Hand-over note: patio cooler cart

I spent Tuesday with a garden-furniture retailer. They want a patio cooler cart: an insulated ice chest, without power, on a wheeled stand with a shelf below. It serves drinks at garden parties and then stays outdoors in the rain, so it must look like black-painted furniture, not a camping box. Volume is 20,000 a year.

What they need:

- At least 60 litres inside. Plan for 65 kg of ice, water and drinks, plus 15 kg on the shelf.
- Of 20 kg of ice, half must be left after 12 hours shut, in shade at 30 °C.
- Guests open it all evening with one hand, using no more than 20 N. It must lose little cold each time and stay open when let go.
- It passes a 600 mm garden gate. Length up to 1,100 mm, height up to 950 mm when shut.
- Empty mass up to 25 kg.
- Two people steer it into a corner, and one end is lifted over a step with the cart full. It stays upright on a 10 degree ramp, and stays put while someone opens a bottle on it.
- Bottles with crown caps (32 mm across the skirt) are opened on the cart, and it keeps the caps of a 24-bottle crate.
- 20 litres of melt water run out within 15 minutes, without tipping or tools.
- Rain runs through the shelf, but nothing thicker than 25 mm drops through.
- It ships in one carton, 900 x 500 x 450 mm inside. The buyer puts it together with hand tools.

The maker is a sheet-steel shop that also moulds, casts and foams. Two limits: its moulds can't unscrew, so any thread in plastic is cut afterwards; and each rolled section needs its own set of rolls, so they want only a handful of sections.

---

**What the loads come to**

A brimful chest with glass in it can pass 65 kg, so I size for 750 N in the chest and 200 N on the shelf. With 25 kg of cart that makes 1,195 N. The step is the hard case. One end is lifted at a handle 470 mm from the middle while the far castors, 362.5 mm the other side, carry the rest: 1,195 x 362.5 / 832.5 = 520 N at the handle. If their wheels trail outwards, that adds some 5 percent.

**Keeping half the ice**

Ten kilos of ice may melt in 12 hours, at 334 kJ/kg. The chest has about 1.2 m² of surface and sees 30 K. A plain air gap between two skins passes roughly 3 W/m²K, so 108 W, which melts 14 kg. That fails. With about 24 mm of polyurethane foam (0.025 W/mK) the leak is near 38 W, or 5 kg. That leaves room for what escapes round the lid.

So I use a painted steel shell, a plastic liner and foam shot between them. A steel liner would need watertight corners and would carry heat from the shell straight to the ice. The liner is injection-moulded polypropylene, 2.5 mm thick, 722 x 342 x 283 mm inside, with 1 degree of draft. It holds 67 litres. Foam is 21 to 28 mm thick in the walls, and just under 20 mm or more beneath the general floor. It also carries the contents: 750 N over 0.24 m² is 3 kPa, passed down to the floor pan.

**A lid for one hand**

A one-piece lid hinged at the back uncovers all the ice every time and needs a stay. I split it in the middle. Two halves of about 1.5 kg are joined by a bought piano hinge and lie loose on the rim. Lifting one at its knob takes 15 N x 195 / 333, about 9 N. It folds over to 170 degrees, where knob rests on knob, so it stays open without a stay. A step under each half drops 9 mm into the liner with 2.5 mm of play, and two ribs in the liner stand between the steps, so the shut half can't wander.

Each half is a drawn 0.6 mm steel skin, a polypropylene pan and foam between. There is no seal at the rim; the lid's weight shuts it.

**Getting it into the carton**

Corner posts that run on down as legs would make a welded body about 670 mm tall, against 450 mm of carton. So the legs come off. The chest is 807 mm long over its top moulding and 306 mm high. With the lid and the shelf stacked on it the pile is under 400 mm, knobs included, and the legs, handles and castors travel inside.

Each leg is a 1 mm rolled angle with 63 mm faces and 12 mm lips, open towards the middle so that a hex key reaches its bolt. Its faces run 18 mm up round the post with 0.5 mm of play. That wrap stops it turning, so one M8 bolt is enough, into a closed nut on a 4 mm plate welded in the chest's corner. A ribbed collar covers the joint. The shelf bolts to all four feet and ties them against splaying; its bolt holes are 10 mm, to take up the scatter of two weldments.

**Shell and shelf in few sections**

Four rolled sections do it: post, leg, top moulding and shelf board. The posts are 1 mm steel, and the 0.6 mm walls are spot welded to laps behind them. The front and back walls are embossed in a press with an arched, planked panel, which gives the furniture look. The moulding is 0.8 mm, mitred at the corners, and its ledge carries the liner's rim.

The shelf has ten boards, 55 mm wide at 77 mm pitch, which leaves 22 mm gaps. Each is a lipped channel 10 mm high in 0.8 mm steel. With 200 N at the middle of one board the moment is 200 x 342 / 4 = 17 Nm, and on about 190 mm³ that is 90 MPa. Without the lips it would pass 350 MPa and fold. Two 20 x 25 mm tubes carry the boards.

**Wheels and handles**

Two fixed wheels won't go sideways into a corner, so I take four bought swivel castors, 75 mm, with brakes on the two at one end. On uneven paving two diagonal castors may carry everything: 105 kg at the brief's load, 53 kg each. A type rated at 60 kg would bear that, but at the 750 and 200 N that I size for it is 61 kg, just over. So all four are rated at 75 kg, and I allow about 0.4 kg for the mass of each.

The handles are 25 mm tubes welded to folded 2.5 mm brackets, with 54 mm of hand room beside the moulding. Each bracket puts 260 N x 77.5 mm = 20 Nm into its post, so a 2.5 mm plate behind the bolts spreads their pull to the post's folds.

**Water and caps**

A drain in the floor would empty onto the shelf, so it goes out at the back. The liner's floor falls 0.4 degrees both ways to a trough, which also keys the spout's square head while its nut and cap are turned. The bore is 10 mm. Twenty litres stand about 85 mm deep, which gives 0.07 l/s at first and some 10 minutes to empty. The spout seats hard on the liner, so its O-ring is always squeezed by a fifth. The threads are M16 x 1.5, turned on the acetal spout and tapped in the cap. The spout's sleeve passes the steel wall with 2 mm of play, closed by a sponge gasket.

The opener is a zinc casting on the right front post, with a stainless box hung below it on two shoulder bolts. Twenty-four loose caps need about 230 ml, and the box holds 340.

**Order of work**

Nuts and plates are welded first, then floor, posts, walls and moulding. All the black steelwork is phosphated and powder coated before any plastic goes in, because the liner wouldn't survive the oven. Then the liner and the drain's sleeve are set in, the foam is shot through the floor, and the rest of the drain is fitted and leak-tested. The lid halves are riveted to their hinge and foamed. Castors, hinge, plugs, O-ring and fasteners are bought.

The buyer works with the chest upside down: two legs at one end, the shelf slid in, the other two legs, the shelf bolts, the castors. Then it is turned over for handles, opener, cap box and lid.

**Check against the brief**

- Volume, 60 l: met, 67 l.
- Load, 65 kg and 15 kg: the shelf is met: its boards see 90 MPa and its rails under 50, where even DC01 bears 140. The chest is to be tested. If the foam gives, part of the load hangs on the rim and the long mouldings, and I can't settle that share on paper.
- Ice: to be tested; about 5 kg melted by estimate, with lid leakage on top. Only 9.5 mm of foam lies under the drain trough, the price of draining nearly dry.
- Lid: met, about 9 N of the 20 allowed; it uncovers only half the mouth and rests open at 170 degrees.
- Gate, 600 mm: met, 514 mm at worst, with a brake pedal pointing back.
- Length and height: met, 965 and 836 mm, of 1,100 and 950.
- Mass, 25 kg: not settled, 24.4 kg by estimate: 1.6 kg of castors, 22.3 kg of other pieces, with the foam at 50 kg/m³, and some 0.5 kg of paint. Sheet at the thick end of its tolerance could use up the 0.6 kg left. So the first cart is weighed, and if it's over, the 4 mm leg and foot plates must get thinner.
- Steering: met, four swivel castors.
- Lifting one end: to be tested. The posts' top corners are the place I doubt, so the first shells get a pull test.
- Ramp, 10 degrees: met, about 13. With the castors turned inwards the wheels stand 142 mm from the centre line, under a mass centred about 610 mm up.
- Staying put: to be tested, on two brakes.
- Bottles: the bite is to be tested. 24 caps: met.
- Drain, 15 minutes: to be tested, about 10 by estimate.
- Shelf gaps, 25 mm: met, 22 mm, and rain runs through them.
- Carton, 900 x 500 x 450 mm: met, 807 x 451 mm with the drain cap on, and under 400 mm high.
- Hand tools: met, two hex keys and an 18 mm spanner.
- Rain: the paint lies on plain steel with no zinc under it, so a deep chip will rust. That stays open: either the sheet changes to zinc-coated steel, or the retailer agrees to rust at chips, which I have yet to ask. The exposed bolts are stainless.
- Output, 20,000 a year: not shown; the welding and foaming times must be worked out with the maker.

design.py (build123d, millimetres) builds the pieces and their assembly, and ends with product, the parts list, where each made piece names the folder of its shop programs. Its other words: bodies: what moves as one, the first standing still; joins: how the copies of a body hold; joints: a tree, each at 0 in the pose drawn; stops: copies that meet at the end of a range; rolls: how it runs on the floor; cables: drawn only; order: each copy with the way it comes from, and how far; show: about six seconds of the product at work; along: threaded on before the wire is fixed; carries: the load of its use; yearly: how many are made in a year; spec: the ratings, loads, sizes and flows of such a product. Part 1 of 2:

FILE: design.py
"""Rolling patio cooler: a foamed steel chest with a folding lid, on four legs with a slatted shelf."""
from math import atan2, degrees, radians, tan

from build123d import *


# Chest
LENGTH, DEPTH = 785, 405  # over the posts
CHEST_Z, POST_H = 480, 266
BEND_R = 1  # inside every fold, except those of the brackets and collars
POST_W, POST_T, POST_PROUD = 60, 1, 5
POST_LAP, POST_NOTCH = 13, 4  # weld flange behind the wall; at the top it is cut back to this depth
WALL_T, SEAM = 0.6, 1
FLOOR_T, FLOOR_RIM, RELIEF = 0.8, 12, 2
PLATE_T, PLATE_R, PLATE_GAP = 4, 2, 0.2  # at both ends of a leg and above it
NUT_PLATE_H, NUT_PLATE_T = 94, 2.5  # behind each handle bracket
FILL_HOLE, PLUG_ROOM = 20, 9
CLOSED_NUT_H, CLOSED_NUT_END = 16, 1.5  # the chest's nuts are closed against the foam
M5_HOLE, M6_HOLE, M8_HOLE, M12_HOLE = 5.5, 6.6, 9, 13
PANEL_W, PANEL_FOOT, PANEL_SPRING, PANEL_CROWN = 582, 36, 223, 248  # heights above the wall's lower edge
PANEL_STEP, PANEL_LEDGE, PANEL_SLOPE, PANEL_R = 1.2, 7, 35, 4
GROOVES, GROOVE_PITCH, GROOVE_W, GROOVE_DEEP = 11, 50, 4, 1
CORNICE_T, CORNICE_H, CORNICE_OUT, CORNICE_STEP, FASCIA_H = 0.8, 37, 11, 5, 15
CORNICE_LAP, CORNICE_TUCK, CORNICE_IN = 12, 10, 27  # weld flange behind the wall and into the posts, and the ledge under the liner's rim
BADGE_W, BADGE_H, BADGE_T, BADGE_R, BADGE_X, BADGE_Z = 92, 24, 1, 1, -272, 502

# Liner and drain
LINER_L, LINER_W, LINER_H, LINER_T, LINER_R, LINER_FILLET, LINER_DRAFT = 722, 342, 283, 2.5, 30, 10, 1  # inside, at the rim; the depth is at the drain
RIM_W, FLOOR_FALL, SUMP_W, SUMP_L, SUMP_DEEP = 17, 0.4, 27, 68, 10.5  # the floor falls by this angle both ways
STOP_W, STOP_L = 15, 18  # two ribs stand between the lid's steps
DRAIN_X, DRAIN_Z, DRAIN_D, DRAIN_PITCH, DRAIN_BORE, DRAIN_HOLE = -306, 505, 16, 1.5, 10, 16.5
SPOUT_L, SPOUT_THREAD, SPOUT_NOSE, HEAD_W, HEAD_T, DRAIN_NUT_H = 58, 25, 2.5, 25, 3, 8
RING_BORE, RING_CORD, RUBBER_T, SQUEEZE = 19, 2.5, 3, 0.5  # O-ring and cap seal
SLEEVE_D, SLEEVE_WALL, SLEEVE_PLAY, SLEEVE_PROUD, GASKET_D, GASKET_T = 22, 2.5, 2, 3.5, 34, 5
WASHER_BORE, WASHER_T, WASHER_EYE, CHAIN_HOLE = 17, 2, 20, 3
CAP_D, CAP_GRIP, CAP_T, CAP_RIBS, CAP_LUG, SEAL_D = 22, 8, 2.5, 12, 8, 15.2

# Lid
LID_L, LID_W, LID_H, LID_T = 385, 390, 22.5, 0.6  # one half, from the hinge line
LID_CORNER, LID_HINGE_CORNER, LID_EDGE, LID_BORDER, LID_HINGE_BORDER, LID_SINK = 28, 8, 5, 34, 50, 1.8
PAN_T, PAN_STEP, PAN_BORDER, PAN_FIELD, PAN_PLAY, STEP_R, BOSS_D = 2, 9, 13, 2.5, 2.5, 6, 10.5
PAN_WALL, PAN_WALL_T, PAN_DRAFT = 15, 2.4, 0.5  # thickness at the root; it shrinks in step with the rim, which stays flat
PAN_GAP, PAN_LIP, SKIRT_Z = 1, 0.5, 2.2  # the wall has play in the skin, whose cut edge ends over the lip
HINGE_L, HINGE_LEAF, HINGE_T, HINGE_PIN, KNUCKLE = 360, 20, 1.2, 3.2, 20
RIVETS, RIVET_PITCH, RIVET_DROP, RIVET_HOLE = 6, 60, 11.4, 3.4
KNOB_X, KNOB_D, KNOB_H, KNOB_HEAD, KNOB_NECK, KNOB_FOOT = 333, 30, 30, 5, 18, 13
KNOB_BORE, KNOB_THREAD = 26, 14

# Stand
LEG_Z, LEG_T, LEG_LIP, LEG_NEST = 114, 1, 12, 18
LEG_PLAY, FOOT_TONGUE, SHELF_BOLT, SHELF_HOLE = 0.5, 42, 27, 10  # the wide holes take up the weldments' scatter
FOOT_NUT_H, RIVET_NUT_HOLE, RIVET_NUT_HEAD, RIVET_NUT_L = 9.5, 11, 1.5, 11.5
COLLAR_H, COLLAR_PROUD, COLLAR_T, COLLAR_W, COLLAR_RIBS = 49, 7, 0.8, 60, 4
CASTOR_H, WHEEL_D, WHEEL_W, TRAIL, SWIVEL_D, CUP_H, STEM_L, LOCK_NUT_H = 100, 75, 25, 30, 44, 5, 20, 6
RAIL_L, RAIL_W, RAIL_H, RAIL_R, TUBE_WALL = 750, 20, 25, 2, 1.2
SLATS, SLAT_PITCH, SLAT_W, SLAT_H, SLAT_T, SLAT_L, END_SLAT_L = 8, 77, 55, 10, 0.8, 394, 372
SLAT_LIP = 12  # turned in under both edges

# Fittings
BAR_D, BAR_L, BAR_X, BAR_Z = 25, 372, 470, 768
BRACKET_Y, BRACKET_T, BRACKET_TOP, BRACKET_FOOT = 180, 2.5, 742, 655
BRACKET_FLANGE, HANDLE_BOLT_Y, HANDLE_BOLT_Z = 30, 162, (667, 729)
OPENER_Z, OPENER_BOLTS = 698, (36, -24)  # the lip, and the bolts above and below it
HOOD_R, HOOD_BACK, HOOD_H, OPENER_T, SEAT_D, SEAT_DROP, TAB_D = 36, 4, 26, 3, 44, 14, 17
DOME_R, DOME_DROP, DOME_H, TOOTH_W, TOOTH_PROUD = 10, 8, 13.5, 10, 1.5  # a crown cap bites 16 degrees below level
CATCHER_W, CATCHER_D, CATCHER_BACK, CATCHER_FRONT, CATCHER_Z, CATCHER_T, CATCHER_LAND = 60, 60, 122, 100, 500, 0.6, 3
CATCHER_BOLTS, CATCHER_LAP, SHOULDER_D, KEY_SLOT, KEY_EYE, KEY_DROP = (99, 40), 11, 8, 8.6, 14.5, 10  # lower bolt and keyholes

# Worked out
POST_X, POST_Y = (LENGTH - POST_W) / 2, (DEPTH - POST_W) / 2
WALL_IN = POST_PROUD + WALL_T  # from a post's face to the back of the wall
LONG_WALL, END_WALL = LENGTH - 2 * (POST_W + SEAM), DEPTH - 2 * (POST_W + SEAM)
WALL_H = POST_H - BEND_R  # clear of the moulding's fold
POST_LAP_H = POST_H - CORNICE_LAP - RELIEF
CORNICE_Z = CHEST_Z + POST_H
RIM_Z = CORNICE_Z + CORNICE_H + LINER_T
HINGE_K = HINGE_PIN + 2 * HINGE_T
HINGE_Z = RIM_Z + LID_H
KNOB_SEAT = LID_H - LID_SINK
LID_OPEN = 180 - 2 * degrees(atan2(KNOB_H - LID_SINK, KNOB_X - KNOB_D / 2 + 2))  # knob meets knob
POST_ROOM, LEG_ROOM = POST_W - 2 * POST_T, POST_W + 2 * LEG_PLAY
LEG_W = LEG_ROOM + 2 * LEG_T
CORNER_PLATE_W, LEG_PLATE_W = POST_ROOM - 2 * PLATE_GAP, LEG_ROOM - 2 * PLATE_GAP
FLOOR_NOTCH = WALL_IN + FLOOR_T + BEND_R + RELIEF / 2
NUT_PLATE_W, NUT_PLATE_Z = POST_ROOM - 2 * BEND_R, sum(HANDLE_BOLT_Z) / 2
LEG_TOP = CHEST_Z - FLOOR_T
FOOT_Z = CASTOR_H + LOCK_NUT_H + FOOT_NUT_H
RAIL_Z = FOOT_Z + PLATE_T + RIVET_NUT_HEAD
RAIL_IN = LEG_LIP + 1 + RAIL_W / 2 - LEG_W / 2  # the rail's middle, from the leg's
RAIL_Y, SHELF_BOLT_X = POST_Y - RAIL_IN, POST_X - SHELF_BOLT
BAR_REACH = BAR_X - LENGTH / 2
KEY_PLAY = (KEY_SLOT - SHOULDER_D) / 2
KEY_TOPS = [z - KEY_PLAY for z in CATCHER_BOLTS]
KEY_LIFT = KEY_PLAY + KEY_DROP + (KEY_EYE - SHOULDER_D) / 2
RING_ROOM = RING_CORD - SQUEEZE
RIVET_GRIP = HINGE_T + LID_T + PAN_WALL_T - (LID_H - RIVET_DROP - PAN_T) * tan(radians(PAN_DRAFT))
UP = (Align.CENTER, Align.CENTER, Align.MIN)
DOWN = (Align.CENTER, Align.CENTER, Align.MAX)
# The drain stands square to the liner's wall, from the wall's inner face outward.
DRAIN_Y = LINER_W / 2 - (RIM_Z - DRAIN_Z) * tan(radians(LINER_DRAFT))
DRAIN = Location((DRAIN_X, DRAIN_Y, DRAIN_Z), (-90 - LINER_DRAFT, 0, 0))
DRAIN_GRIP = DEPTH / 2 - POST_PROUD - DRAIN_Y
DRAIN_EXIT_Z = DRAIN_Z - DRAIN_GRIP * tan(radians(LINER_DRAFT))
SLEEVE_END, SLEEVE_HOLE = DRAIN_GRIP + SLEEVE_PROUD, SLEEVE_D + 2 * SLEEVE_PLAY
SLEEVE_L = SLEEVE_END - LINER_T


def both_arms(arm):
    """Middle line of a corner section, from one arm and its mirror image."""
    return arm + [(y, x) for x, y in arm[-2::-1]]


def channel(width, height, t):
    """Middle line of a U that stands on its web."""
    x = (width - t) / 2
    return [(-x, height), (-x, t / 2), (x, t / 2), (x, height)]


# Middle lines of the folded sections
_post, _leg, _half = (POST_W - POST_T) / 2, (LEG_W - LEG_T) / 2, CORNICE_T / 2
POST_LINE = both_arms([(POST_W / 2 + POST_LAP, WALL_IN - _post), (_post, WALL_IN - _post), (_post, -_post), (-_post, -_post)])
LEG_LINE = both_arms([(_leg, LEG_LIP - LEG_W / 2), (_leg, -_leg), (-_leg, -_leg)])
_fascia, _bead = CORNICE_OUT - _half, CORNICE_OUT - CORNICE_STEP - _half
CORNICE_LINE = [(-CORNICE_IN, CORNICE_H - _half), (_fascia, CORNICE_H - _half), (_fascia, CORNICE_H - FASCIA_H),
                (_bead, CORNICE_H - FASCIA_H - CORNICE_STEP), (_bead, CORNICE_STEP + _half), (_bead - CORNICE_STEP, _half),
                (-WALL_IN - _half, _half), (-WALL_IN - _half, -CORNICE_LAP)]
_edge = [(SLAT_W / 2 - SLAT_LIP, SLAT_H - SLAT_T / 2), ((SLAT_W - SLAT_T) / 2, SLAT_H - SLAT_T / 2), ((SLAT_W - SLAT_T) / 2, SLAT_T / 2)]
SLAT_LINE = [(-x, y) for x, y in _edge] + _edge[::-1]
BRACKET_LINE = [(BAR_REACH + BAR_D, BRACKET_T / 2), (BRACKET_T / 2, BRACKET_T / 2), (BRACKET_T / 2, BRACKET_FLANGE)]
TRAY_LINE = [(CATCHER_T / 2, CATCHER_BACK), (CATCHER_T / 2, CATCHER_T / 2), (CATCHER_D - 1.5 * CATCHER_T, CATCHER_T / 2), (CATCHER_D - 1.5 * CATCHER_T, CATCHER_LAP)]

# Holes of the posts: along the face from its middle, and above the post's foot
HANDLE_HOLES = [(POST_Y - HANDLE_BOLT_Y, z - CHEST_Z) for z in HANDLE_BOLT_Z]
OPENER_HOLES = [(0, OPENER_Z + z - CHEST_Z) for z in OPENER_BOLTS]
CATCHER_HOLES = [(0, CATCHER_Z + z - CHEST_Z) for z in CATCHER_BOLTS]
NUT_PLATE_HOLES = [(u, CHEST_Z + z - NUT_PLATE_Z) for u, z in HANDLE_HOLES]


def folded(line, t, radius=BEND_R):
    """Section of a folded sheet about its middle line."""
    with BuildSketch() as section:
        with BuildLine():
            FilletPolyline(*line, radius=radius + t / 2)
        trace(line_width=t)
    return section.sketch


def turned(outline):
    """A round body from its (radius, height) outline."""
    with BuildPart() as body:
        with BuildSketch(Plane.XZ):
            Polygon(*outline, align=None)
        revolve(axis=Axis.Z)
    return body.part


# ---------------------------------------------------------------- chest

def panel_relief(back):
    """What the press sinks into a long wall, so far behind its face: an arched field in two steps, and plank grooves."""
    grow, taper = back * tan(radians(PANEL_SLOPE / 2)), 90 - PANEL_SLOPE
    with BuildPart() as relief:
        for step in (0, 1):
            inset = step * PANEL_LEDGE - grow
            x, foot, spring = PANEL_W / 2 - inset, PANEL_FOOT + inset, PANEL_SPRING - inset
            with BuildSketch(Plane.XY.offset(-back - step * PANEL_STEP)) as arch:
                with BuildLine():
                    Polyline((-x, spring), (-x, foot), (x, foot), (x, spring))
                    ThreePointArc((x, spring), (0, PANEL_CROWN - inset), (-x, spring))
                make_face()
                fillet(arch.vertices(), PANEL_R + grow)
            extrude(amount=PANEL_STEP, dir=(0, 0, -1), taper=taper)
        for k in range(GROOVES):
            x = (k - (GROOVES - 1) / 2) * GROOVE_PITCH
            low, high = PANEL_FOOT + 2 * PANEL_LEDGE, PANEL_CROWN - 2 * PANEL_LEDGE - (PANEL_CROWN - PANEL_SPRING) * (2 * x / PANEL_W) ** 2
            with BuildSketch(Plane.XY.offset(-back - 2 * PANEL_STEP)):
                SlotCenterPoint((x, (low + high) / 2), (x, high), GROOVE_W + 2 * grow)
            extrude(amount=-GROOVE_DEEP, taper=taper)
    return relief.part


def long_wall_form(back, thick):
    """A slab whose face is the embossed wall's, set back by so much."""
    with BuildPart() as form:
        with Locations((0, WALL_H / 2, -back)):
            Box(LONG_WALL, WALL_H, thick, align=DOWN)
        add(panel_relief(back), mode=Mode.SUBTRACT)
    return form.part


def make_front_wall():
    with BuildPart() as wall:
        add(long_wall_form(0, POST_PROUD))
        add(long_wall_form(WALL_T, POST_PROUD), mode=Mode.SUBTRACT)
    return wall.part


def make_back_wall():
    with BuildPart() as wall:
        add(make_front_wall())
        with Locations((-DRAIN_X, DRAIN_EXIT_Z - CHEST_Z)):
            Hole(SLEEVE_HOLE / 2)
    return wall.part


def make_end_wall():  # plain
    with BuildPart() as wall:
        with BuildSketch(), Locations((0, WALL_H / 2)):
            RectangleRounded(END_WALL, WALL_H, BEND_R)
        extrude(amount=-WALL_T)
    return wall.part


def post(first_face, second_face):
    with BuildPart() as body:
        extrude(folded(POST_LINE, POST_T), POST_H, dir=(0, 0, 1))
        with Locations((POST_NOTCH - POST_W / 2, POST_NOTCH - POST_W / 2, POST_LAP_H)):  # room for the mouldings' flanges
            Box(2 * POST_W, 2 * POST_W, POST_H, align=Align.MIN, mode=Mode.SUBTRACT)
        for plane, holes in ((Plane.XZ.offset(POST_W / 2), first_face), (Plane.YZ.offset(-POST_W / 2), second_face)):
            for at in holes:
                with Locations(plane), Locations(at):
                    Cylinder(M6_HOLE / 2, 3 * POST_T, mode=Mode.SUBTRACT)
    return body.part


def make_left_post():
    return post([], HANDLE_HOLES)


def make_right_post():
    return post(HANDLE_HOLES, [])


def make_opener_post():
    return post(HANDLE_HOLES, OPENER_HOLES + CATCHER_HOLES)


def cornice_flange(side):
    return side - 2 * (POST_W - CORNICE_TUCK)


def cornice(length):
    """One side of the top moulding, for a chest side of this length; it stands out toward +y."""
    with BuildPart() as rail:
        with BuildSketch(Plane.YZ):
            add(folded(CORNICE_LINE, CORNICE_T))
        extrude(amount=length)
        split(bisect_by=Plane((length / 2, 0, 0), z_dir=(-1, 1, 0)))
        for a, b in zip(CORNICE_LINE[1:5], CORNICE_LINE[2:6]):  # the steps end square to the sheet, for a corner weld
            start, step = Vector(0, *a), Vector(0, *b) - Vector(0, *a)
            way, middle, edge = step.normalized(), start + step / 2, step + Vector(step.Y, 0, 0)
            across = Vector(0, -way.Z, way.Y)
            end = Plane(middle + Vector(length / 2 + middle.Y + way.Z * CORNICE_T / 2, 0, 0), across, across.cross(edge))
            with Locations(end):
                Box(3 * CORNICE_T, edge.length, 2, align=UP if end.z_dir.X > 0 else DOWN, mode=Mode.SUBTRACT)
        with Locations((cornice_flange(length) / 2, BEND_R - WALL_IN, CORNICE_T)):
            Box(length, CORNICE_IN, 2 * CORNICE_LAP, align=(Align.MIN, Align.MAX, Align.MAX), mode=Mode.SUBTRACT)
        mirror(about=Plane.YZ)
    return rail.part


def make_long_moulding():
    return cornice(LENGTH)


def make_short_moulding():
    return cornice(DEPTH)


FLOOR_FLANGES = [side - 2 * (POST_W + POST_LAP + RELIEF) for side in (LENGTH, DEPTH)]  # they stop short of the posts' laps


def floor_outline():
    """The flat of the floor pan: ears carry the posts, notches leave room for the flanges."""
    long, short = FLOOR_FLANGES
    with BuildSketch() as outline:
        Rectangle(LENGTH - 2 * POST_PROUD, DEPTH - 2 * POST_PROUD)
        with GridLocations(2 * POST_X, 2 * POST_Y, 2, 2):
            Rectangle(POST_W, POST_W)
        with GridLocations(0, DEPTH, 1, 2):
            Rectangle(long + 2 * RELIEF, 2 * FLOOR_NOTCH, mode=Mode.SUBTRACT)
        with GridLocations(LENGTH, 0, 2, 1):
            Rectangle(2 * FLOOR_NOTCH, short + 2 * RELIEF, mode=Mode.SUBTRACT)
        fillet(outline.vertices(), FLOOR_T / 2)
    return outline.sketch


def make_floor_pan():
    with BuildPart() as pan:
        extrude(floor_outline(), FLOOR_T, dir=(0, 0, 1))
        for plane, across, flange in zip((Plane.YZ, Plane.XZ), (DEPTH, LENGTH), FLOOR_FLANGES):
            with BuildSketch(plane):
                add(folded(channel(across - 2 * WALL_IN, FLOOR_RIM, FLOOR_T), FLOOR_T))
            extrude(amount=flange / 2, both=True)
        Hole(FILL_HOLE / 2)
        with GridLocations(2 * POST_X, 2 * POST_Y, 2, 2):
            Hole(M8_HOLE / 2)
    return pan.part


def bolt_plate(side):
    with BuildPart() as plate:
        with BuildSketch():
            RectangleRounded(side, side, PLATE_R)
            Circle(M8_HOLE / 2, mode=Mode.SUBTRACT)
        extrude(amount=PLATE_T)
    return plate.part


def make_corner_plate():
    return bolt_plate(CORNER_PLATE_W)


def make_nut_plate():  # spreads the pull of the handle's bolts to the folds of the post
    with BuildPart() as plate:
        with BuildSketch():
            RectangleRounded(NUT_PLATE_W, NUT_PLATE_H, PLATE_R)
            with Locations(*NUT_PLATE_HOLES):
                Circle(M6_HOLE / 2, mode=Mode.SUBTRACT)
        extrude(amount=NUT_PLATE_T)
    return plate.part


def make_name_plate():
    with BuildPart() as plate:
        with BuildSketch():
            RectangleRounded(BADGE_W, BADGE_H, BADGE_R)
        extrude(amount=BADGE_T)
    return plate.part


def tub_form(grow):
    """The room in the liner, grown by so much; z = 0 is the top of the rim."""
    with BuildPart() as form:
        with BuildSketch():
            RectangleRounded(LINER_L + 2 * grow, LINER_W + 2 * grow, LINER_R + grow)
        deep = extrude(amount=-(LINER_H + SUMP_DEEP + grow), taper=LINER_DRAFT)
        split(bisect_by=Plane(Location((DRAIN_X, DRAIN_Y, -LINER_H - grow), (-FLOOR_FALL, -FLOOR_FALL, 0))))
        fillet(form.faces().sort_by(Axis.Z)[0].edges(), LINER_FILLET + grow)
        with BuildSketch(Plane.XY.offset(2 * LINER_FILLET - LINER_H)), Locations((DRAIN_X, DRAIN_Y)):  # a trough keeps the spout's square head from turning
            RectangleRounded(SUMP_W + 2 * grow, 2 * SUMP_L + 2 * grow, 3 + grow)
        add(deep & extrude(amount=-(2 * LINER_FILLET + SUMP_DEEP + grow), taper=LINER_DRAFT, mode=Mode.PRIVATE))
        with BuildSketch(), GridLocations(0, LINER_W, 1, 2):  # hollow ribs, which stop the lid lengthwise
            RectangleRounded(STOP_W - 2 * grow, 2 * (STOP_L - grow), 5 - grow)
        extrude(amount=-(LINER_H + SUMP_DEEP), taper=-LINER_DRAFT, mode=Mode.SUBTRACT)
    return form.part


def sprue_stub():
    """The sprue is cut off level with the sump, and its stub stays in the foam."""
    with BuildPart() as stub:
        with Locations((0, 0, -LINER_H - SUMP_DEEP - LINER_T)):
            Cone(1.9, 2.1, SUMP_DEEP + 2 * LINER_T, align=UP)
    return stub.part


def liner_rim():
    with BuildPart() as rim:
        with BuildSketch(Plane.XY.offset(-LINER_T)):
            RectangleRounded(LINER_L + 2 * RIM_W, LINER_W + 2 * RIM_W, LID_CORNER)
        extrude(amount=LINER_T, taper=5)
    return rim.part


def liner_moulding():
    with BuildPart() as liner:
        add([liner_rim(), tub_form(LINER_T), sprue_stub()])
        add(tub_form(0), mode=Mode.SUBTRACT)
        fillet(liner.faces().sort_by(Axis.Z)[-1].inner_wires()[0].edges(), LINER_T)
    return liner.part


def make_liner():
    with BuildPart() as liner:
        add(liner_moulding())
        with Locations(Pos(0, 0, -RIM_Z) * DRAIN):
            Cylinder(DRAIN_HOLE / 2, 3 * LINER_T, mode=Mode.SUBTRACT)
    return liner.part


def cornice_form(inside):
    """The room within the inner or the outer face of the top moulding."""
    with BuildPart() as form:
        for plane, side, mode in ((Plane.YZ, DEPTH, Mode.ADD), (Plane.XZ, LENGTH, Mode.INTERSECT)):
            steps = [(side / 2 + y, CORNICE_Z + z) for y, z in CORNICE_LINE[1:6]]
            with BuildSketch(plane) as section:
                Polygon(*steps[::-1], *[(-y, z) for y, z in steps], align=None)
                offset(amount=-CORNICE_T / 2 if inside else CORNICE_T / 2, kind=Kind.INTERSECTION)
                if inside:
                    chamfer(section.vertices(), 0.6 * BEND_R)
            extrude(amount=LENGTH, both=True, mode=mode)
    return form.part

def make_insulation():  # foamed in place between shell and liner; it carries the liner's floor
    long, short = FLOOR_FLANGES
    lap = WALL_IN + POST_T
    with BuildPart() as foam:
        with BuildSketch(Plane.XY.offset(CHEST_Z)):
            Rectangle(LENGTH - 2 * lap, DEPTH - 2 * lap)
            with GridLocations(2 * POST_X, 2 * POST_Y, 2, 2):
                RectangleRounded(POST_ROOM, POST_ROOM, BEND_R)
        extrude(amount=POST_LAP_H)
        with BuildSketch(Plane.XY.offset(CHEST_Z + FLOOR_RIM)):  # out to the walls, between the flanges of floor and moulding
            Rectangle(long + 2 * RELIEF, DEPTH - 2 * WALL_IN)
            Rectangle(LENGTH - 2 * WALL_IN, short + 2 * RELIEF)
        extrude(amount=POST_LAP_H - FLOOR_RIM)
        with Locations((0, 0, CHEST_Z)):  # inside the mouldings' flanges it goes on up
            Box(LENGTH - 2 * lap, DEPTH - 2 * lap, POST_H + CORNICE_T, align=UP)
        add(cornice_form(inside=True))
        with Locations((0, 0, RIM_Z)):
            add([tub_form(LINER_T), sprue_stub()], mode=Mode.SUBTRACT)
        with Locations(*LONG_SIDES):
            add(panel_relief(WALL_T), mode=Mode.SUBTRACT)
        with Locations(*corners(CHEST_Z)):
            Box(POST_ROOM, POST_ROOM, PLATE_T, align=UP, mode=Mode.SUBTRACT)
        with Locations(*NUT_PLATES):
            Box(POST_ROOM, NUT_PLATE_H, NUT_PLATE_T, align=UP, mode=Mode.SUBTRACT)
        for d, places in ((6, POST_NUTS), (8, corners(CHEST_Z + PLATE_T))):
            with Locations(*places):
                add(closed_nut_form(d), mode=Mode.SUBTRACT)
        with Locations((0, 0, CHEST_Z)):
            Cylinder(FILL_HOLE / 2, PLUG_ROOM, align=UP, mode=Mode.SUBTRACT)
        with Locations(DRAIN):
            Cylinder(SLEEVE_D / 2, SPOUT_L, align=UP, mode=Mode.SUBTRACT)
    return foam.part


# ---------------------------------------------------------------- drain

def make_drain_spout():  # M16 x 1.5; z = 0 is the shoulder, which seats on the liner and sets the O-ring's squeeze
    r, bore, back = DRAIN_D / 2, DRAIN_BORE / 2, -RING_ROOM - HEAD_T
    with BuildPart() as spout:
        add(turned([(bore + 0.6, back), (HEAD_W, back), (HEAD_W, -RING_ROOM - 0.15), (RING_BORE / 2, -RING_ROOM), (RING_BORE / 2, 0), (r + 0.05, 0),
                    (r, LINER_T), (r, SPOUT_L - SPOUT_NOSE - 1), (r - 1, SPOUT_L - SPOUT_NOSE), (r - 1.05, SPOUT_L), (bore, SPOUT_L)]))
        with BuildSketch():
            RectangleRounded(HEAD_W, HEAD_W, 2, rotation=45)
        extrude(amount=SPOUT_L, both=True, mode=Mode.INTERSECT)
    return spout.part


def make_drain_gasket():  # sponge, drawn as cut; it keeps the rain out of the wide hole in the wall
    with BuildPart() as gasket:
        Cylinder(GASKET_D / 2, GASKET_T, align=UP)
        Hole(SLEEVE_D / 2)
    return gasket.part


def make_drain_sleeve():  # carries the nut's pull to the liner; it passes the wall with play, so the drain follows the liner
    with BuildPart() as sleeve:
        Cylinder(SLEEVE_D / 2, SLEEVE_L, align=UP)
        Hole(SLEEVE_D / 2 - SLEEVE_WALL)
    return sleeve.part


WASHER_L, WASHER_R = GASKET_D + 8, GASKET_D / 2 - 1


def make_chain_washer():  # lies under the nut; its ear holds the cap's chain
    with BuildPart() as plate:
        with BuildSketch():
            with Locations((0, (WASHER_L - GASKET_D) / 2)):
                RectangleRounded(GASKET_D, WASHER_L, WASHER_R)
            Circle(WASHER_BORE / 2, mode=Mode.SUBTRACT)
            with Locations((0, WASHER_EYE)):
                Circle(CHAIN_HOLE / 2, mode=Mode.SUBTRACT)
        extrude(amount=WASHER_T)
    return plate.part


def make_cap_seal():  # drawn as cut; it is pushed past the cap's thread
    with BuildPart() as seal:
        Cylinder(SEAL_D / 2, RUBBER_T, align=UP)
    return seal.part


CAP_BORE = CAP_GRIP + SPOUT_NOSE + RUBBER_T - SQUEEZE
CAP_EYE = CAP_BORE + CAP_T + CAP_LUG / 2


def cap_core():
    r = (DRAIN_D - DRAIN_PITCH) / 2
    return turned([(0, 0), (r + 0.1, 0), (r - 0.05, CAP_BORE), (0, CAP_BORE)])


def cap_moulding():
    with BuildPart() as cap:
        with BuildSketch():
            Circle(CAP_D / 2)
            with PolarLocations(CAP_D / 2, CAP_RIBS):
                Circle(1)
        extrude(amount=CAP_BORE + CAP_T, taper=1)
        with BuildSketch(Plane.XY.offset(CAP_BORE + CAP_T)):  # a lug for the chain
            SlotOverall(CAP_D / 2, CAP_T)
        extrude(amount=CAP_LUG, taper=1)
        add(cap_core(), mode=Mode.SUBTRACT)
    return cap.part


def make_drain_cap():
    with BuildPart() as cap:
        add(cap_moulding())
        Cylinder(DRAIN_D / 2, CAP_GRIP + SPOUT_NOSE, align=UP, mode=Mode.SUBTRACT)
        with Locations(Location((0, 0, CAP_EYE), (90, 0, 0))):
            Hole(CHAIN_HOLE / 2)
    return cap.part


# ---------------------------------------------------------------- lid: x = 0 is the hinge line, z = 0 the rim

LID_MID = (LID_L + HINGE_K / 2) / 2


def lid_outline(inset):
    with BuildSketch() as outline:
        with Locations((LID_MID, 0)):
            Rectangle(LID_L - HINGE_K / 2 - 2 * inset, LID_W - 2 * inset)
        fillet(outline.vertices().group_by(Axis.X)[-1], LID_CORNER - inset)
        fillet(outline.vertices().group_by(Axis.X)[0], LID_HINGE_CORNER - inset)
    return outline.sketch


def skin_form(inset, foot=0):
    """The outside of a lid skin, set in by so much."""
    with BuildPart() as form:
        with BuildSketch(Plane.XY.offset(foot)):
            add(lid_outline(inset))
        extrude(amount=LID_H - inset - foot)
        fillet(form.faces().sort_by(Axis.Z)[-1].edges(), LID_EDGE - inset)
        with BuildSketch(Plane.XY.offset(LID_H - inset)), Locations(((LID_HINGE_BORDER + LID_L - LID_BORDER) / 2, 0)):
            RectangleRounded(LID_L - LID_BORDER - LID_HINGE_BORDER + inset, LID_W - 2 * LID_BORDER + inset, 12)
        extrude(amount=-LID_SINK, taper=55, mode=Mode.SUBTRACT)
    return form.part


RIVET_PLACES = [Location((HINGE_PIN / 2, (k - (RIVETS - 1) / 2) * RIVET_PITCH, LID_H - RIVET_DROP), (0, -90, 0)) for k in range(RIVETS)]


def make_lid_skin():
    with BuildPart() as skin:
        add(skin_form(0, SKIRT_Z))
        add(skin_form(LID_T), mode=Mode.SUBTRACT)
        with Locations(*RIVET_PLACES):
            Cylinder(RIVET_HOLE / 2, HINGE_K, mode=Mode.SUBTRACT)
        with Locations((KNOB_X, 0)):
            Hole(M5_HOLE / 2)
    return skin.part


def pan_wall(inset):
    """The outside (0) or the inside of the pan's wall. It is riveted tight on the hinge's side, and has its play on the other three."""
    with BuildPart() as wall:
        with BuildSketch(Plane.XY.offset(PAN_T)), Locations((-PAN_GAP, 0)):
            add(lid_outline(LID_T + PAN_GAP + (PAN_WALL_T if inset else 0)))
        extrude(amount=PAN_WALL - PAN_T, taper=-PAN_DRAFT if inset else PAN_DRAFT)
    return wall.part


def pan_form(inset):
    """The outside (0) or the inside (PAN_T) of a lid pan: wall, rim, a step that drops into the liner, and a sunk field."""
    near, far = STOP_W / 2 + PAN_PLAY, LINER_L / 2 - PAN_PLAY
    length, width = far - near, LINER_W - 2 * PAN_PLAY
    with BuildPart() as form:
        add(pan_wall(inset))
        if not inset:
            extrude(lid_outline(-PAN_LIP), PAN_T)
        with BuildSketch(Plane.XY.offset(inset)) as outline, Locations(((near + far) / 2, 0)):
            Rectangle(length - 2 * inset, width - 2 * inset)
            fillet(outline.vertices().group_by(Axis.X)[-1], LINER_R - inset)
            fillet(outline.vertices().group_by(Axis.X)[0], STEP_R - inset)
        extrude(amount=-PAN_STEP, taper=5)
        with BuildSketch(Plane.XY.offset(inset - PAN_STEP)), Locations(((near + far) / 2, 0)):
            RectangleRounded(length - 2 * (PAN_BORDER - inset), width - 2 * (PAN_BORDER - inset), LINER_R - PAN_BORDER + inset)
        extrude(amount=PAN_STEP - PAN_FIELD, taper=5, mode=Mode.SUBTRACT)
        step, field, rim = form.faces().filter_by(Plane.XY).sort_by(Axis.Z)[:3]
        outer, inner = step.edges(), field.edges() + rim.inner_wires()[0].edges()
        fillet(outer, PAN_T + 0.6 - inset)
        fillet(inner, 0.6 + inset)
    return form.part


def knob_boss():
    """Carries the knob screw's pull from the pan to the skin."""
    with BuildPart() as boss:
        with BuildSketch(Plane.XY.offset(PAN_T - PAN_FIELD)), Locations((KNOB_X, 0)):
            Circle(BOSS_D / 2)
        extrude(amount=KNOB_SEAT - LID_T - PAN_T + PAN_FIELD, taper=1)
    return boss.part


def pan_moulding():
    with BuildPart() as pan:
        add(pan_form(0))
        add(pan_form(PAN_T), mode=Mode.SUBTRACT)
        add(knob_boss())
        with Locations((KNOB_X, 0, -PAN_FIELD)):
            Cone(M5_HOLE / 2, M5_HOLE / 2 + 0.3, LID_H + PAN_FIELD, align=UP, mode=Mode.SUBTRACT)
        with Locations(*RIVET_PLACES):
            Cylinder(RIVET_HOLE / 2, HINGE_K, align=DOWN, mode=Mode.SUBTRACT)
    return pan.part


def make_lid_pan():
    with BuildPart() as pan:
        add(pan_moulding())
        with Locations((LID_MID, 0)):
            Hole(FILL_HOLE / 2)
    return pan.part


def make_lid_core():  # foamed in place between skin and pan
    with BuildPart() as core:
        add(skin_form(LID_T, PAN_WALL))
        add(pan_form(PAN_T))
        add(knob_boss(), mode=Mode.SUBTRACT)
        with Locations((LID_MID, 0, -PAN_FIELD)):
            Cylinder(FILL_HOLE / 2, PLUG_ROOM, align=UP, mode=Mode.SUBTRACT)
        with Locations(*RIVET_PLACES):
            Cylinder(2.3, RIVET_GRIP + 3.3, align=DOWN, mode=Mode.SUBTRACT)
    return core.part


def knob_casting():
    with BuildPart() as knob:
        with BuildSketch(Plane.XZ) as outline:
            with BuildLine():
                neck, foot = (KNOB_NECK / 2, KNOB_H - KNOB_HEAD), (KNOB_FOOT / 2, 0)
                Polyline(foot, (2.1, 0), (1.7, KNOB_BORE), (0, KNOB_BORE), (0, KNOB_H), (KNOB_D / 2, KNOB_H), (KNOB_D / 2, neck[1]), neck)
                TangentArc(foot, neck, tangent=(0.04, 1))
            make_face()
            fillet(outline.vertices().filter_by_position(Axis.X, KNOB_FOOT / 2 + 1, KNOB_D), 2)
        revolve(axis=Axis.Z)
    return knob.part


def make_knob():
    with BuildPart() as knob:
        add(knob_casting())
        Cylinder(4.2 / 2, KNOB_THREAD + 3, align=UP, mode=Mode.SUBTRACT)
        Cylinder(5 / 2, KNOB_THREAD, align=UP, mode=Mode.SUBTRACT)  # M5
    return knob.part


# ---------------------------------------------------------------- stand

LIP_CUT = LEG_T + BEND_R + 1  # the lips end under the chest; the two faces go on round the post


def make_leg():
    with BuildPart() as leg:
        extrude(folded(LEG_LINE, LEG_T), CHEST_Z + LEG_NEST - LEG_Z, dir=(0, 0, 1))
        edge = LEG_W / 2 - LIP_CUT
        with Locations((edge + LEG_W / 2, 0, LEG_TOP - LEG_Z), (0, edge + LEG_W / 2, LEG_TOP - LEG_Z)):
            Box(LEG_W, LEG_W, 2 * LEG_NEST, align=UP, mode=Mode.SUBTRACT)
    return leg.part


def make_leg_plate():
    return bolt_plate(LEG_PLATE_W)


def make_foot_plate():  # two shelf holes in its tongue, so that any leg fits any corner
    with BuildPart() as plate:
        with BuildSketch() as outline:
            Rectangle(LEG_PLATE_W, LEG_PLATE_W)
            near = RAIL_IN - RAIL_W / 2
            with Locations((near, near)):
                Rectangle(FOOT_TONGUE - near, FOOT_TONGUE - near, align=Align.MIN)
            fillet(outline.vertices(), PLATE_R)
            Circle(M12_HOLE / 2, mode=Mode.SUBTRACT)
            with Locations((SHELF_BOLT, RAIL_IN), (RAIL_IN, SHELF_BOLT)):
                Circle(SHELF_HOLE / 2, mode=Mode.SUBTRACT)
        extrude(amount=PLATE_T)
    return plate.part


def collar_section():
    """Ribs between shallow grooves, with both edges turned back to the leg's face at x = 0."""
    face, t = COLLAR_PROUD - COLLAR_T / 2, COLLAR_T
    grooves = [(face - deep, COLLAR_H * k / COLLAR_RIBS + up) for k in range(1, COLLAR_RIBS) for deep, up in ((0, -3), (1.8, 0), (0, 3))]
    return folded([(0, t / 2), (face, t / 2), *grooves, (face, COLLAR_H - t / 2), (0, COLLAR_H - t / 2)], t, 2 * t)


def round_corner(section, arm=COLLAR_W):
    """Carries a section round the leg's corner; the corner points along +x, from the centre of its radius."""
    r = LEG_T + BEND_R
    with BuildPart() as body:
        with BuildSketch(Plane.XZ.rotated((0, 0, -45))), Locations((r, 0)):
            add(section)
        start = Plane.XZ.rotated((0, 0, -45)) * Pos(r, 0) * section
        revolve(axis=Axis.Z, revolution_arc=90)
        mirror(extrude(start, arm - r, dir=(-1, -1, 0)), about=Plane.XZ)
    return body.part


COLLAR_NOTCH = COLLAR_PROUD - 3 * COLLAR_T - 0.4


def make_collar():
    with BuildPart() as collar:
        add(round_corner(collar_section()))
        with BuildSketch():  # both edges are notched at the fold, which also drains the hollow
            Circle(LEG_T + BEND_R + COLLAR_NOTCH)
            Polygon((0, 0), (COLLAR_W, -COLLAR_W), (COLLAR_W, COLLAR_W), align=None, mode=Mode.INTERSECT)
        extrude(amount=COLLAR_H, mode=Mode.SUBTRACT)
    return collar.part


def make_shelf_rail():
    with BuildPart() as rail:
        with BuildSketch(Plane.YZ):
            RectangleRounded(RAIL_W, RAIL_H, RAIL_R)
            RectangleRounded(RAIL_W - 2 * TUBE_WALL, RAIL_H - 2 * TUBE_WALL, RAIL_R - TUBE_WALL, mode=Mode.SUBTRACT)
        extrude(amount=RAIL_L / 2, both=True)
        with GridLocations(2 * SHELF_BOLT_X, 0, 2, 1):
            Cylinder(RIVET_NUT_HOLE / 2, RAIL_H, align=DOWN, mode=Mode.SUBTRACT)
    return rail.part


def slat(length):
    """A lipped channel, drawn lips up; they lie flat on the rails."""
    with BuildPart() as board:
        with BuildSketch(Plane.YZ):
            add(folded(SLAT_LINE, SLAT_T))
        extrude(amount=length / 2, both=True)
    return board.part


def make_slat():
    return slat(SLAT_L)


def make_end_slat():
    return slat(END_SLAT_L)


# ---------------------------------------------------------------- fittings

def make_handle_bar():
    with BuildPart() as bar:
        Cylinder(BAR_D / 2, BAR_L)
        Hole(BAR_D / 2 - TUBE_WALL)
    return bar.part


def bracket_outline():
    """A handle bracket seen along the bar: x runs out from the post, and the tip is coped to the bar."""
    root, top, foot = 3 * BRACKET_T, BRACKET_TOP - BAR_Z, BRACKET_FOOT - BAR_Z
    with BuildSketch() as outline:
        Polygon((0, foot), (root, foot), (BAR_REACH + 6, -8), (BAR_REACH - 8, 6), (root, top), (0, top), align=None)
        with Locations((BAR_REACH, 0)):
            Circle(BAR_D / 2, mode=Mode.SUBTRACT)
        fillet(outline.vertices().group_by(Axis.Y)[-1] + outline.vertices().group_by(Axis.X)[-1], 1)
    return outline.sketch


def make_right_bracket():
    with BuildPart() as bracket:
        extrude(folded(BRACKET_LINE, BRACKET_T, BRACKET_T), BAR_Z - BRACKET_FOOT, both=True)
        extrude(Plane.XZ * bracket_outline(), BRACKET_FLANGE, both=True, mode=Mode.INTERSECT)
        with Locations(*[Location((0, BRACKET_Y - HANDLE_BOLT_Y, z - BAR_Z), (0, 90, 0)) for z in HANDLE_BOLT_Z]):
            Hole(M6_HOLE / 2)
    return bracket.part


def make_left_bracket():
    return make_right_bracket().mirror(Plane.XZ)


def hood_form(outline):
    """A body turned about an upright axis that lies behind the opener's back."""
    with BuildPart() as form:
        with BuildSketch(Plane.XY.offset(-HOOD_BACK)) as section:
            Polygon(*outline, align=None)
            fillet(section.vertices().group_by(Axis.X)[-1], 4)
        revolve(axis=Axis((0, 0, -HOOD_BACK), (0, 1, 0)))
        split(bisect_by=Plane.XY)
    return form.part


def opener_hollows():
    """The mouth behind the lip, which takes a 32 mm crown cap, a pocket in each wing, and the back of the dome."""
    r, t = HOOD_R, OPENER_T
    lip = r - 2 * t - 1
    with BuildPart() as hollows:
        with BuildSketch():
            with Locations((0, -0.5)), GridLocations(SEAT_D - t, 0, 3, 1):
                Rectangle(SEAT_D - 2 * t, 2 * HOOD_H, align=(Align.CENTER, Align.MIN))
        extrude(amount=r, taper=2)
        inside = [(0, -2), (lip, -2), (lip, 2), (r - t - 1.5, 3.5), (r - t, 13), (HOOD_BACK, HOOD_H - t), (0, HOOD_H - t)]
        add(hood_form(inside), mode=Mode.INTERSECT)
        with BuildSketch(Plane.XY.offset(lip - HOOD_BACK - TOOTH_PROUD)):  # a straight tooth hooks the middle of the cap's skirt
            Rectangle(TOOTH_W, 5)
        extrude(amount=2 * t, taper=-20, mode=Mode.SUBTRACT)
        with Locations((0, -DOME_DROP, 0)):
            Cone(DOME_R - t - 1.5, 4, DOME_H - t - 1, align=UP)
    return hollows.part


def make_opener():
    """y = 0 is the lip that hooks the cap, z = 0 the back."""
    with BuildPart() as opener:
        with BuildSketch():  # the seat
            with Locations((0, -SEAT_DROP)):
                Circle(SEAT_D / 2)
                Rectangle(SEAT_D, SEAT_DROP + 4, align=(Align.CENTER, Align.MIN))
        extrude(amount=OPENER_T + 5, taper=3)
        with BuildSketch(Plane.XY.offset(OPENER_T + 5)), Locations((0, -SEAT_DROP)):
            Circle(SEAT_D / 2 - OPENER_T)
            Rectangle(SEAT_D - 2 * OPENER_T, SEAT_D, align=(Align.CENTER, Align.MIN))
        extrude(amount=-5, taper=20, mode=Mode.SUBTRACT)
        with BuildSketch(), Locations((0, -DOME_DROP)):  # the cap's top bears on this dome
            Circle(DOME_R)
        extrude(amount=DOME_H, taper=2)
        fillet(opener.edges().sort_by(Axis.Z)[-1], DOME_R - 1)
        with BuildSketch():  # the upper tab
            SlotCenterPoint((0, HOOD_H + 6), (0, OPENER_BOLTS[0] + 1), TAB_D)
        extrude(amount=OPENER_T, taper=5)
        add(hood_form([(0, 0), (HOOD_R - 2, 1.5), (HOOD_R, 15), (HOOD_BACK, HOOD_H), (0, HOOD_H)]))
        add(opener_hollows(), mode=Mode.SUBTRACT)
        with Locations(*[(0, y) for y in OPENER_BOLTS]):
            Hole(M6_HOLE / 2)
    return opener.part


def make_catcher_front():
    """Front and sides; y runs from the front toward the post."""
    with BuildPart() as front:
        extrude(folded(channel(CATCHER_W, CATCHER_D, CATCHER_T), CATCHER_T), CATCHER_BACK, dir=(0, 0, 1))
        with BuildSketch(Plane.YZ):
            Polygon((0, 0), (CATCHER_D, 0), (CATCHER_D, CATCHER_BACK), (CATCHER_LAND, CATCHER_FRONT), (0, CATCHER_FRONT), align=None)
        extrude(amount=CATCHER_W, both=True, mode=Mode.INTERSECT)
    return front.part


TRAY_W, TRAY_NOTCH = CATCHER_W - 2 * CATCHER_T, CATCHER_T + BEND_R + 0.7
TRAY_LAPS = (4, CATCHER_BACK - 6)  # from and to


def keyholes():
    with BuildSketch() as holes:
        for z in KEY_TOPS:
            SlotCenterPoint((0, z - KEY_DROP / 2), (0, z), KEY_SLOT)
            with Locations((0, z - KEY_DROP)):
                Circle(KEY_EYE / 2)
    return holes.sketch

def make_catcher_back():
    """Back and bottom, with laps for the spot welds; y runs out from the post."""
    with BuildPart() as back:
        with BuildSketch(Plane.YZ):
            add(folded(TRAY_LINE, CATCHER_T))
        extrude(amount=TRAY_W / 2 - TRAY_NOTCH, both=True)
        with BuildSketch(Plane.XY.offset(TRAY_LAPS[0])):
            add(folded(channel(TRAY_W, CATCHER_LAP, CATCHER_T), CATCHER_T))
        extrude(amount=TRAY_LAPS[1] - TRAY_LAPS[0])
        extrude(Plane.XZ * keyholes(), 1, both=True, mode=Mode.SUBTRACT)
    return back.part


# ---------------------------------------------------------------- bought parts

def button_screw(d, length, head_d, head_h, key, shoulder=0):
    with BuildPart() as screw:
        add(turned([(0, -length), (d / 2 - 0.6, -length), (d / 2, 0.6 - length), (d / 2, 0), (0, 0)]))
        with BuildSketch(Plane.XZ), Locations((0, shoulder)):
            Ellipse(head_d / 2, head_h)
            Rectangle(head_d, head_d, align=Align.MIN, mode=Mode.INTERSECT)
        revolve(axis=Axis.Z)
        if shoulder:
            Cylinder(SHOULDER_D / 2, shoulder, align=UP)
        with BuildSketch(Plane.XY.offset(shoulder + head_h)):
            RegularPolygon(key / 2, 6, major_radius=False)
        extrude(amount=-0.6 * head_h, mode=Mode.SUBTRACT)
    return screw.part


def make_knob_screw():
    with BuildPart() as screw:
        Cylinder(9.5 / 2, 3.7, align=UP)
        fillet(screw.edges().sort_by(Axis.Z)[-1], 2)
        Cylinder(5 / 2, 35, align=DOWN)
        with Locations((0, 0, 3.7)), PolarLocations(0, 2, angular_range=180):
            Box(5, 1, 2, align=DOWN, mode=Mode.SUBTRACT)
    return screw.part


def washer(bore, d, t):
    return turned([(bore / 2, 0), (d / 2, 0), (d / 2, t), (bore / 2, t)])


def nut(d, flats, height):
    with BuildPart() as body:
        with BuildSketch():
            RegularPolygon(flats / 2, 6, major_radius=False)
            Circle(d / 2, mode=Mode.SUBTRACT)
        extrude(amount=height)
    return body.part


def weld_nut(d, side, height):
    with BuildPart() as body:
        Box(side, side, height, align=UP)
        Hole(d / 2)
    return body.part


def closed_nut_form(d):
    r = 0.8 * d
    return turned([(0, 0), (r + 2.5, 0), (r + 2.5, CLOSED_NUT_END), (r, CLOSED_NUT_END), (r, CLOSED_NUT_H), (0, CLOSED_NUT_H)])


def closed_nut(d):
    with BuildPart() as body:
        add(closed_nut_form(d))
        Cylinder(d / 2, CLOSED_NUT_H - CLOSED_NUT_END, align=UP, mode=Mode.SUBTRACT)
    return body.part


def make_rivet_nut():
    """M8, as set; z = 0 is the face of the tube."""
    r, fold = RIVET_NUT_HOLE / 2, TUBE_WALL + 2
    return turned([(4.5, -RIVET_NUT_HEAD), (8, -RIVET_NUT_HEAD), (8, 0), (r, 0), (r, TUBE_WALL), (1.35 * r, TUBE_WALL), (1.35 * r, fold), (r, fold),
                   (r, RIVET_NUT_L), (4, RIVET_NUT_L), (4, fold), (4.5, fold)])


def make_o_ring():
    with BuildPart() as ring:
        Torus((RING_BORE + RING_CORD) / 2, RING_CORD / 2)
    return ring.part


def make_hole_plug():
    r = FILL_HOLE / 2
    with BuildPart() as plug:
        add(turned([(0, 1.5), (r + 1.5, 1.5), (r + 2, 0), (r - 0.05, 0), (r - 0.05, -FLOOR_T), (r + 0.4, -3.8), (r - 0.5, -8.7), (r - 1.2, -8.7), (r - 1.2, 0), (0, 0)]))
        with Locations((0, 0, -0.8)), PolarLocations(r, 6):
            Box(r, 2, 9, align=DOWN, mode=Mode.SUBTRACT)
    return plug.part


def make_bar_plug():  # its ribs fit walls of 1 to 2.5, and are drawn as the tube bends them
    r = BAR_D / 2 - TUBE_WALL
    with BuildPart() as plug:
        add(turned([(0, 4), (BAR_D / 2, 4), (BAR_D / 2, 0), (r - 1.2, 0), (r - 1.2, -13), (r - 2.8, -13), (r - 2.8, 0), (0, 0)]))
        fillet(plug.edges().sort_by(Axis.Z)[-1], 1.6)
        with Locations(*[(0, 0, -2.8 * k) for k in range(1, 5)]):
            add(washer(2 * (r - 2), 2 * r + 0.1, 0.9))
    return plug.part


def make_rail_plug():  # its ribs are drawn as the tube bends them
    with BuildPart() as plug:
        for inset, z, height in ((0, 0, 4), (TUBE_WALL + 1.2, -13, 13), *[(TUBE_WALL - 0.03, -2.8 * k, 0.9) for k in range(1, 5)]):
            with BuildSketch(Plane.XY.offset(z)):
                RectangleRounded(RAIL_H - 2 * inset, RAIL_W - 2 * inset, max(RAIL_R - inset, 0.5))
            extrude(amount=height)
        fillet(plug.faces().sort_by(Axis.Z)[-1].edges(), 1.6)
        Box(RAIL_H - 8, RAIL_W - 8, 13, align=DOWN, mode=Mode.SUBTRACT)
    return plug.part


def make_rivet():
    grip = RIVET_GRIP
    return turned([(1, 1.3), (3.35, 0.45), (3.35, 0), (1.6, 0), (1.6, -grip), (2.3, -grip - 0.3), (2.3, -grip - 1.5), (1.5, -grip - 3.2), (0, -grip - 3.2), (0, 0.4), (1, 0.4)])


KNUCKLE_LINE = Location((0, 0, LID_H), (90, 0, 0))


def make_hinge_leaf():
    """One leaf of the piano hinge, shut, as it lies on a lid half; the second is the first turned end for end."""
    with BuildPart() as leaf:
        with Locations((HINGE_PIN / 2, 0, LID_H)):
            Box(HINGE_T, HINGE_L, HINGE_LEAF, align=(Align.MIN, Align.CENTER, Align.MAX))
        with Locations(KNUCKLE_LINE):
            Cylinder(HINGE_K / 2, HINGE_L)
            Cylinder(HINGE_PIN / 2 + 0.03, HINGE_L, mode=Mode.SUBTRACT)
        with Locations((0, KNUCKLE / 2, LID_H)), GridLocations(0, 2 * KNUCKLE, 1, HINGE_L // KNUCKLE // 2):
            Box(HINGE_K + 0.6, KNUCKLE + 0.2, HINGE_K + 0.6, mode=Mode.SUBTRACT)
        with Locations(*RIVET_PLACES):
            Hole(RIVET_HOLE / 2)
    return leaf.part


def make_hinge_pin():
    with BuildPart() as pin:
        with Locations(KNUCKLE_LINE):
            Cylinder(HINGE_K / 2 - 0.5, HINGE_L + 2)  # both ends are peened
            Cylinder(HINGE_K / 2, HINGE_L + 0.2, mode=Mode.SUBTRACT)
            Cylinder(HINGE_PIN / 2, HINGE_L + 2)
    return pin.part


def make_castor_head():
    """z = 0 is the top of the swivel; the wheel trails toward +x."""
    with BuildPart() as head:
        Cylinder(SWIVEL_D / 2, CUP_H, align=DOWN)
        fillet(head.edges().sort_by(Axis.Z)[-1], CUP_H / 2)
        under = -CUP_H - 2.9
        add(turned([(0, STEM_L), (5, STEM_L), (6, STEM_L - 1), (6, under), (8.5, under), (8.5, under - 2), (0, under - 2)]))  # M12 stem and king pin
    return head.part


AXLE = Location((TRAIL, 0, WHEEL_D / 2 - CASTOR_H), (90, 0, 0))


def castor_fork(brake):
    top, t, hub = -CUP_H - 0.2, 2.5, WHEEL_W + 4
    with BuildPart() as fork:
        add(turned([(6.1, top), (SWIVEL_D / 2, top), (SWIVEL_D / 2, top - 17), (hub / 2, top - 17), (hub / 2, top - t), (6.1, top - t)]))
        for s in (-1, 1):
            with BuildSketch(Plane.XZ.offset(s * (hub + t) / 2)):
                with Locations((0, top - 15)):
                    Rectangle(28, 2)
                with Locations((TRAIL, AXLE.position.Z)):
                    Circle(10)
                make_hull()
            extrude(amount=t / 2, both=True)
        with Locations(AXLE):
            Cylinder(7, hub + 2 * t + 6)
            Cylinder(7, hub, mode=Mode.SUBTRACT)
            Cylinder(4, hub)
        if brake:
            with Locations((SWIVEL_D / 2 - 3, 0, top - 15)):
                Box(60, WHEEL_W, t, align=(Align.MIN, Align.CENTER, Align.MIN))
    return fork.part


def make_castor_wheel():
    with BuildPart() as wheel:
        with Locations(AXLE):
            Cylinder(WHEEL_D / 2, WHEEL_W)
            fillet(wheel.edges().filter_by(GeomType.CIRCLE), 8)
            Cylinder(0.35 * WHEEL_D, WHEEL_W, mode=Mode.SUBTRACT)
            Cylinder(0.35 * WHEEL_D, WHEEL_W / 2)
            Cylinder(9, WHEEL_W + 3.6)
            Cylinder(4.1, 2 * WHEEL_W, mode=Mode.SUBTRACT)
    return wheel.part


# ---------------------------------------------------------------- places

SIGNS = [(-1, -1), (1, -1), (1, 1), (-1, 1)]  # front left, front right, back right, back left


def corners(z):
    return [Location((sx * POST_X, sy * POST_Y, z), (0, 0, 90 * k)) for k, (sx, sy) in enumerate(SIGNS)]


def on_front(x, z, out=0):
    return Location((x, -DEPTH / 2 - out, z), (90, 0, 0))


HALF_TURN, FLIP = Rot(0, 0, 180), Rot(180, 0, 0)
TURNS = [Location(), HALF_TURN]
INTO_CORNER = Pos(-PLATE_GAP, -PLATE_GAP, 0)  # the plates lie against the two outer faces, and clear the other two
LONG_SIDES = [turn * on_front(0, CHEST_Z, -POST_PROUD) for turn in TURNS]
END_SIDES = [turn * Rot(0, 0, 90) * Location((0, POST_PROUD - LENGTH / 2, CHEST_Z), (90, 0, 0)) for turn in TURNS]
HANDLE_PLACES = [turn * Location((LENGTH / 2, y, z), (0, 90, 0)) for turn in TURNS for y in (-HANDLE_BOLT_Y, HANDLE_BOLT_Y) for z in HANDLE_BOLT_Z]
NUT_PLATES = [turn * Location(Plane((LENGTH / 2 - POST_T, sy * POST_Y, NUT_PLATE_Z), (0, -sy, 0), (-1, 0, 0))) for turn in TURNS for sy in (-1, 1)]
OPENER_PLACES = [on_front(POST_X, OPENER_Z + z) for z in OPENER_BOLTS]
CATCHER_PLACES = [on_front(POST_X, CATCHER_Z + z) for z in CATCHER_BOLTS]
POST_NUTS = [at * Pos(0, 0, -POST_T - NUT_PLATE_T) * FLIP for at in HANDLE_PLACES] + [at * Pos(0, 0, -POST_T) * FLIP for at in OPENER_PLACES + CATCHER_PLACES]
SHELF_PLACES = [Pos(sx * SHELF_BOLT_X, sy * RAIL_Y, 0) for sx, sy in SIGNS]
RAIL_ENDS = [Location((sx * RAIL_L / 2, sy * RAIL_Y, RAIL_Z + RAIL_H / 2), (0, 90 * sx, 0)) for sx, sy in SIGNS]
BARS = [turn * Location((BAR_X, 0, BAR_Z), (90, 0, 0)) for turn in TURNS]
LIDS = [turn * Pos(0, 0, RIM_Z) for turn in TURNS]  # right, left
CASTORS = [Location((sx * POST_X, sy * POST_Y, CASTOR_H), (0, 0, 90)) for sx, sy in SIGNS]
SLAT_TOP = Location((0, 0, RAIL_Z + RAIL_H + SLAT_H), (180, 0, 90))
CAP_MOUTH = SPOUT_L - SPOUT_NOSE - CAP_GRIP

if __name__ == "__main__":
    m6_bolt, m8_bolt, m8_washer = button_screw(6, 16, 10.5, 3.3, 4), button_screw(8, 20, 14, 4.4, 5), washer(8.4, 16, 1.6)
    plug, head, wheel, leaf = make_hole_plug(), make_castor_head(), make_castor_wheel(), make_hinge_leaf()
    clamps = [at * FLIP for at in corners(LEG_TOP - PLATE_T)] + [at * Pos(0, 0, FOOT_Z) * FLIP for at in SHELF_PLACES]
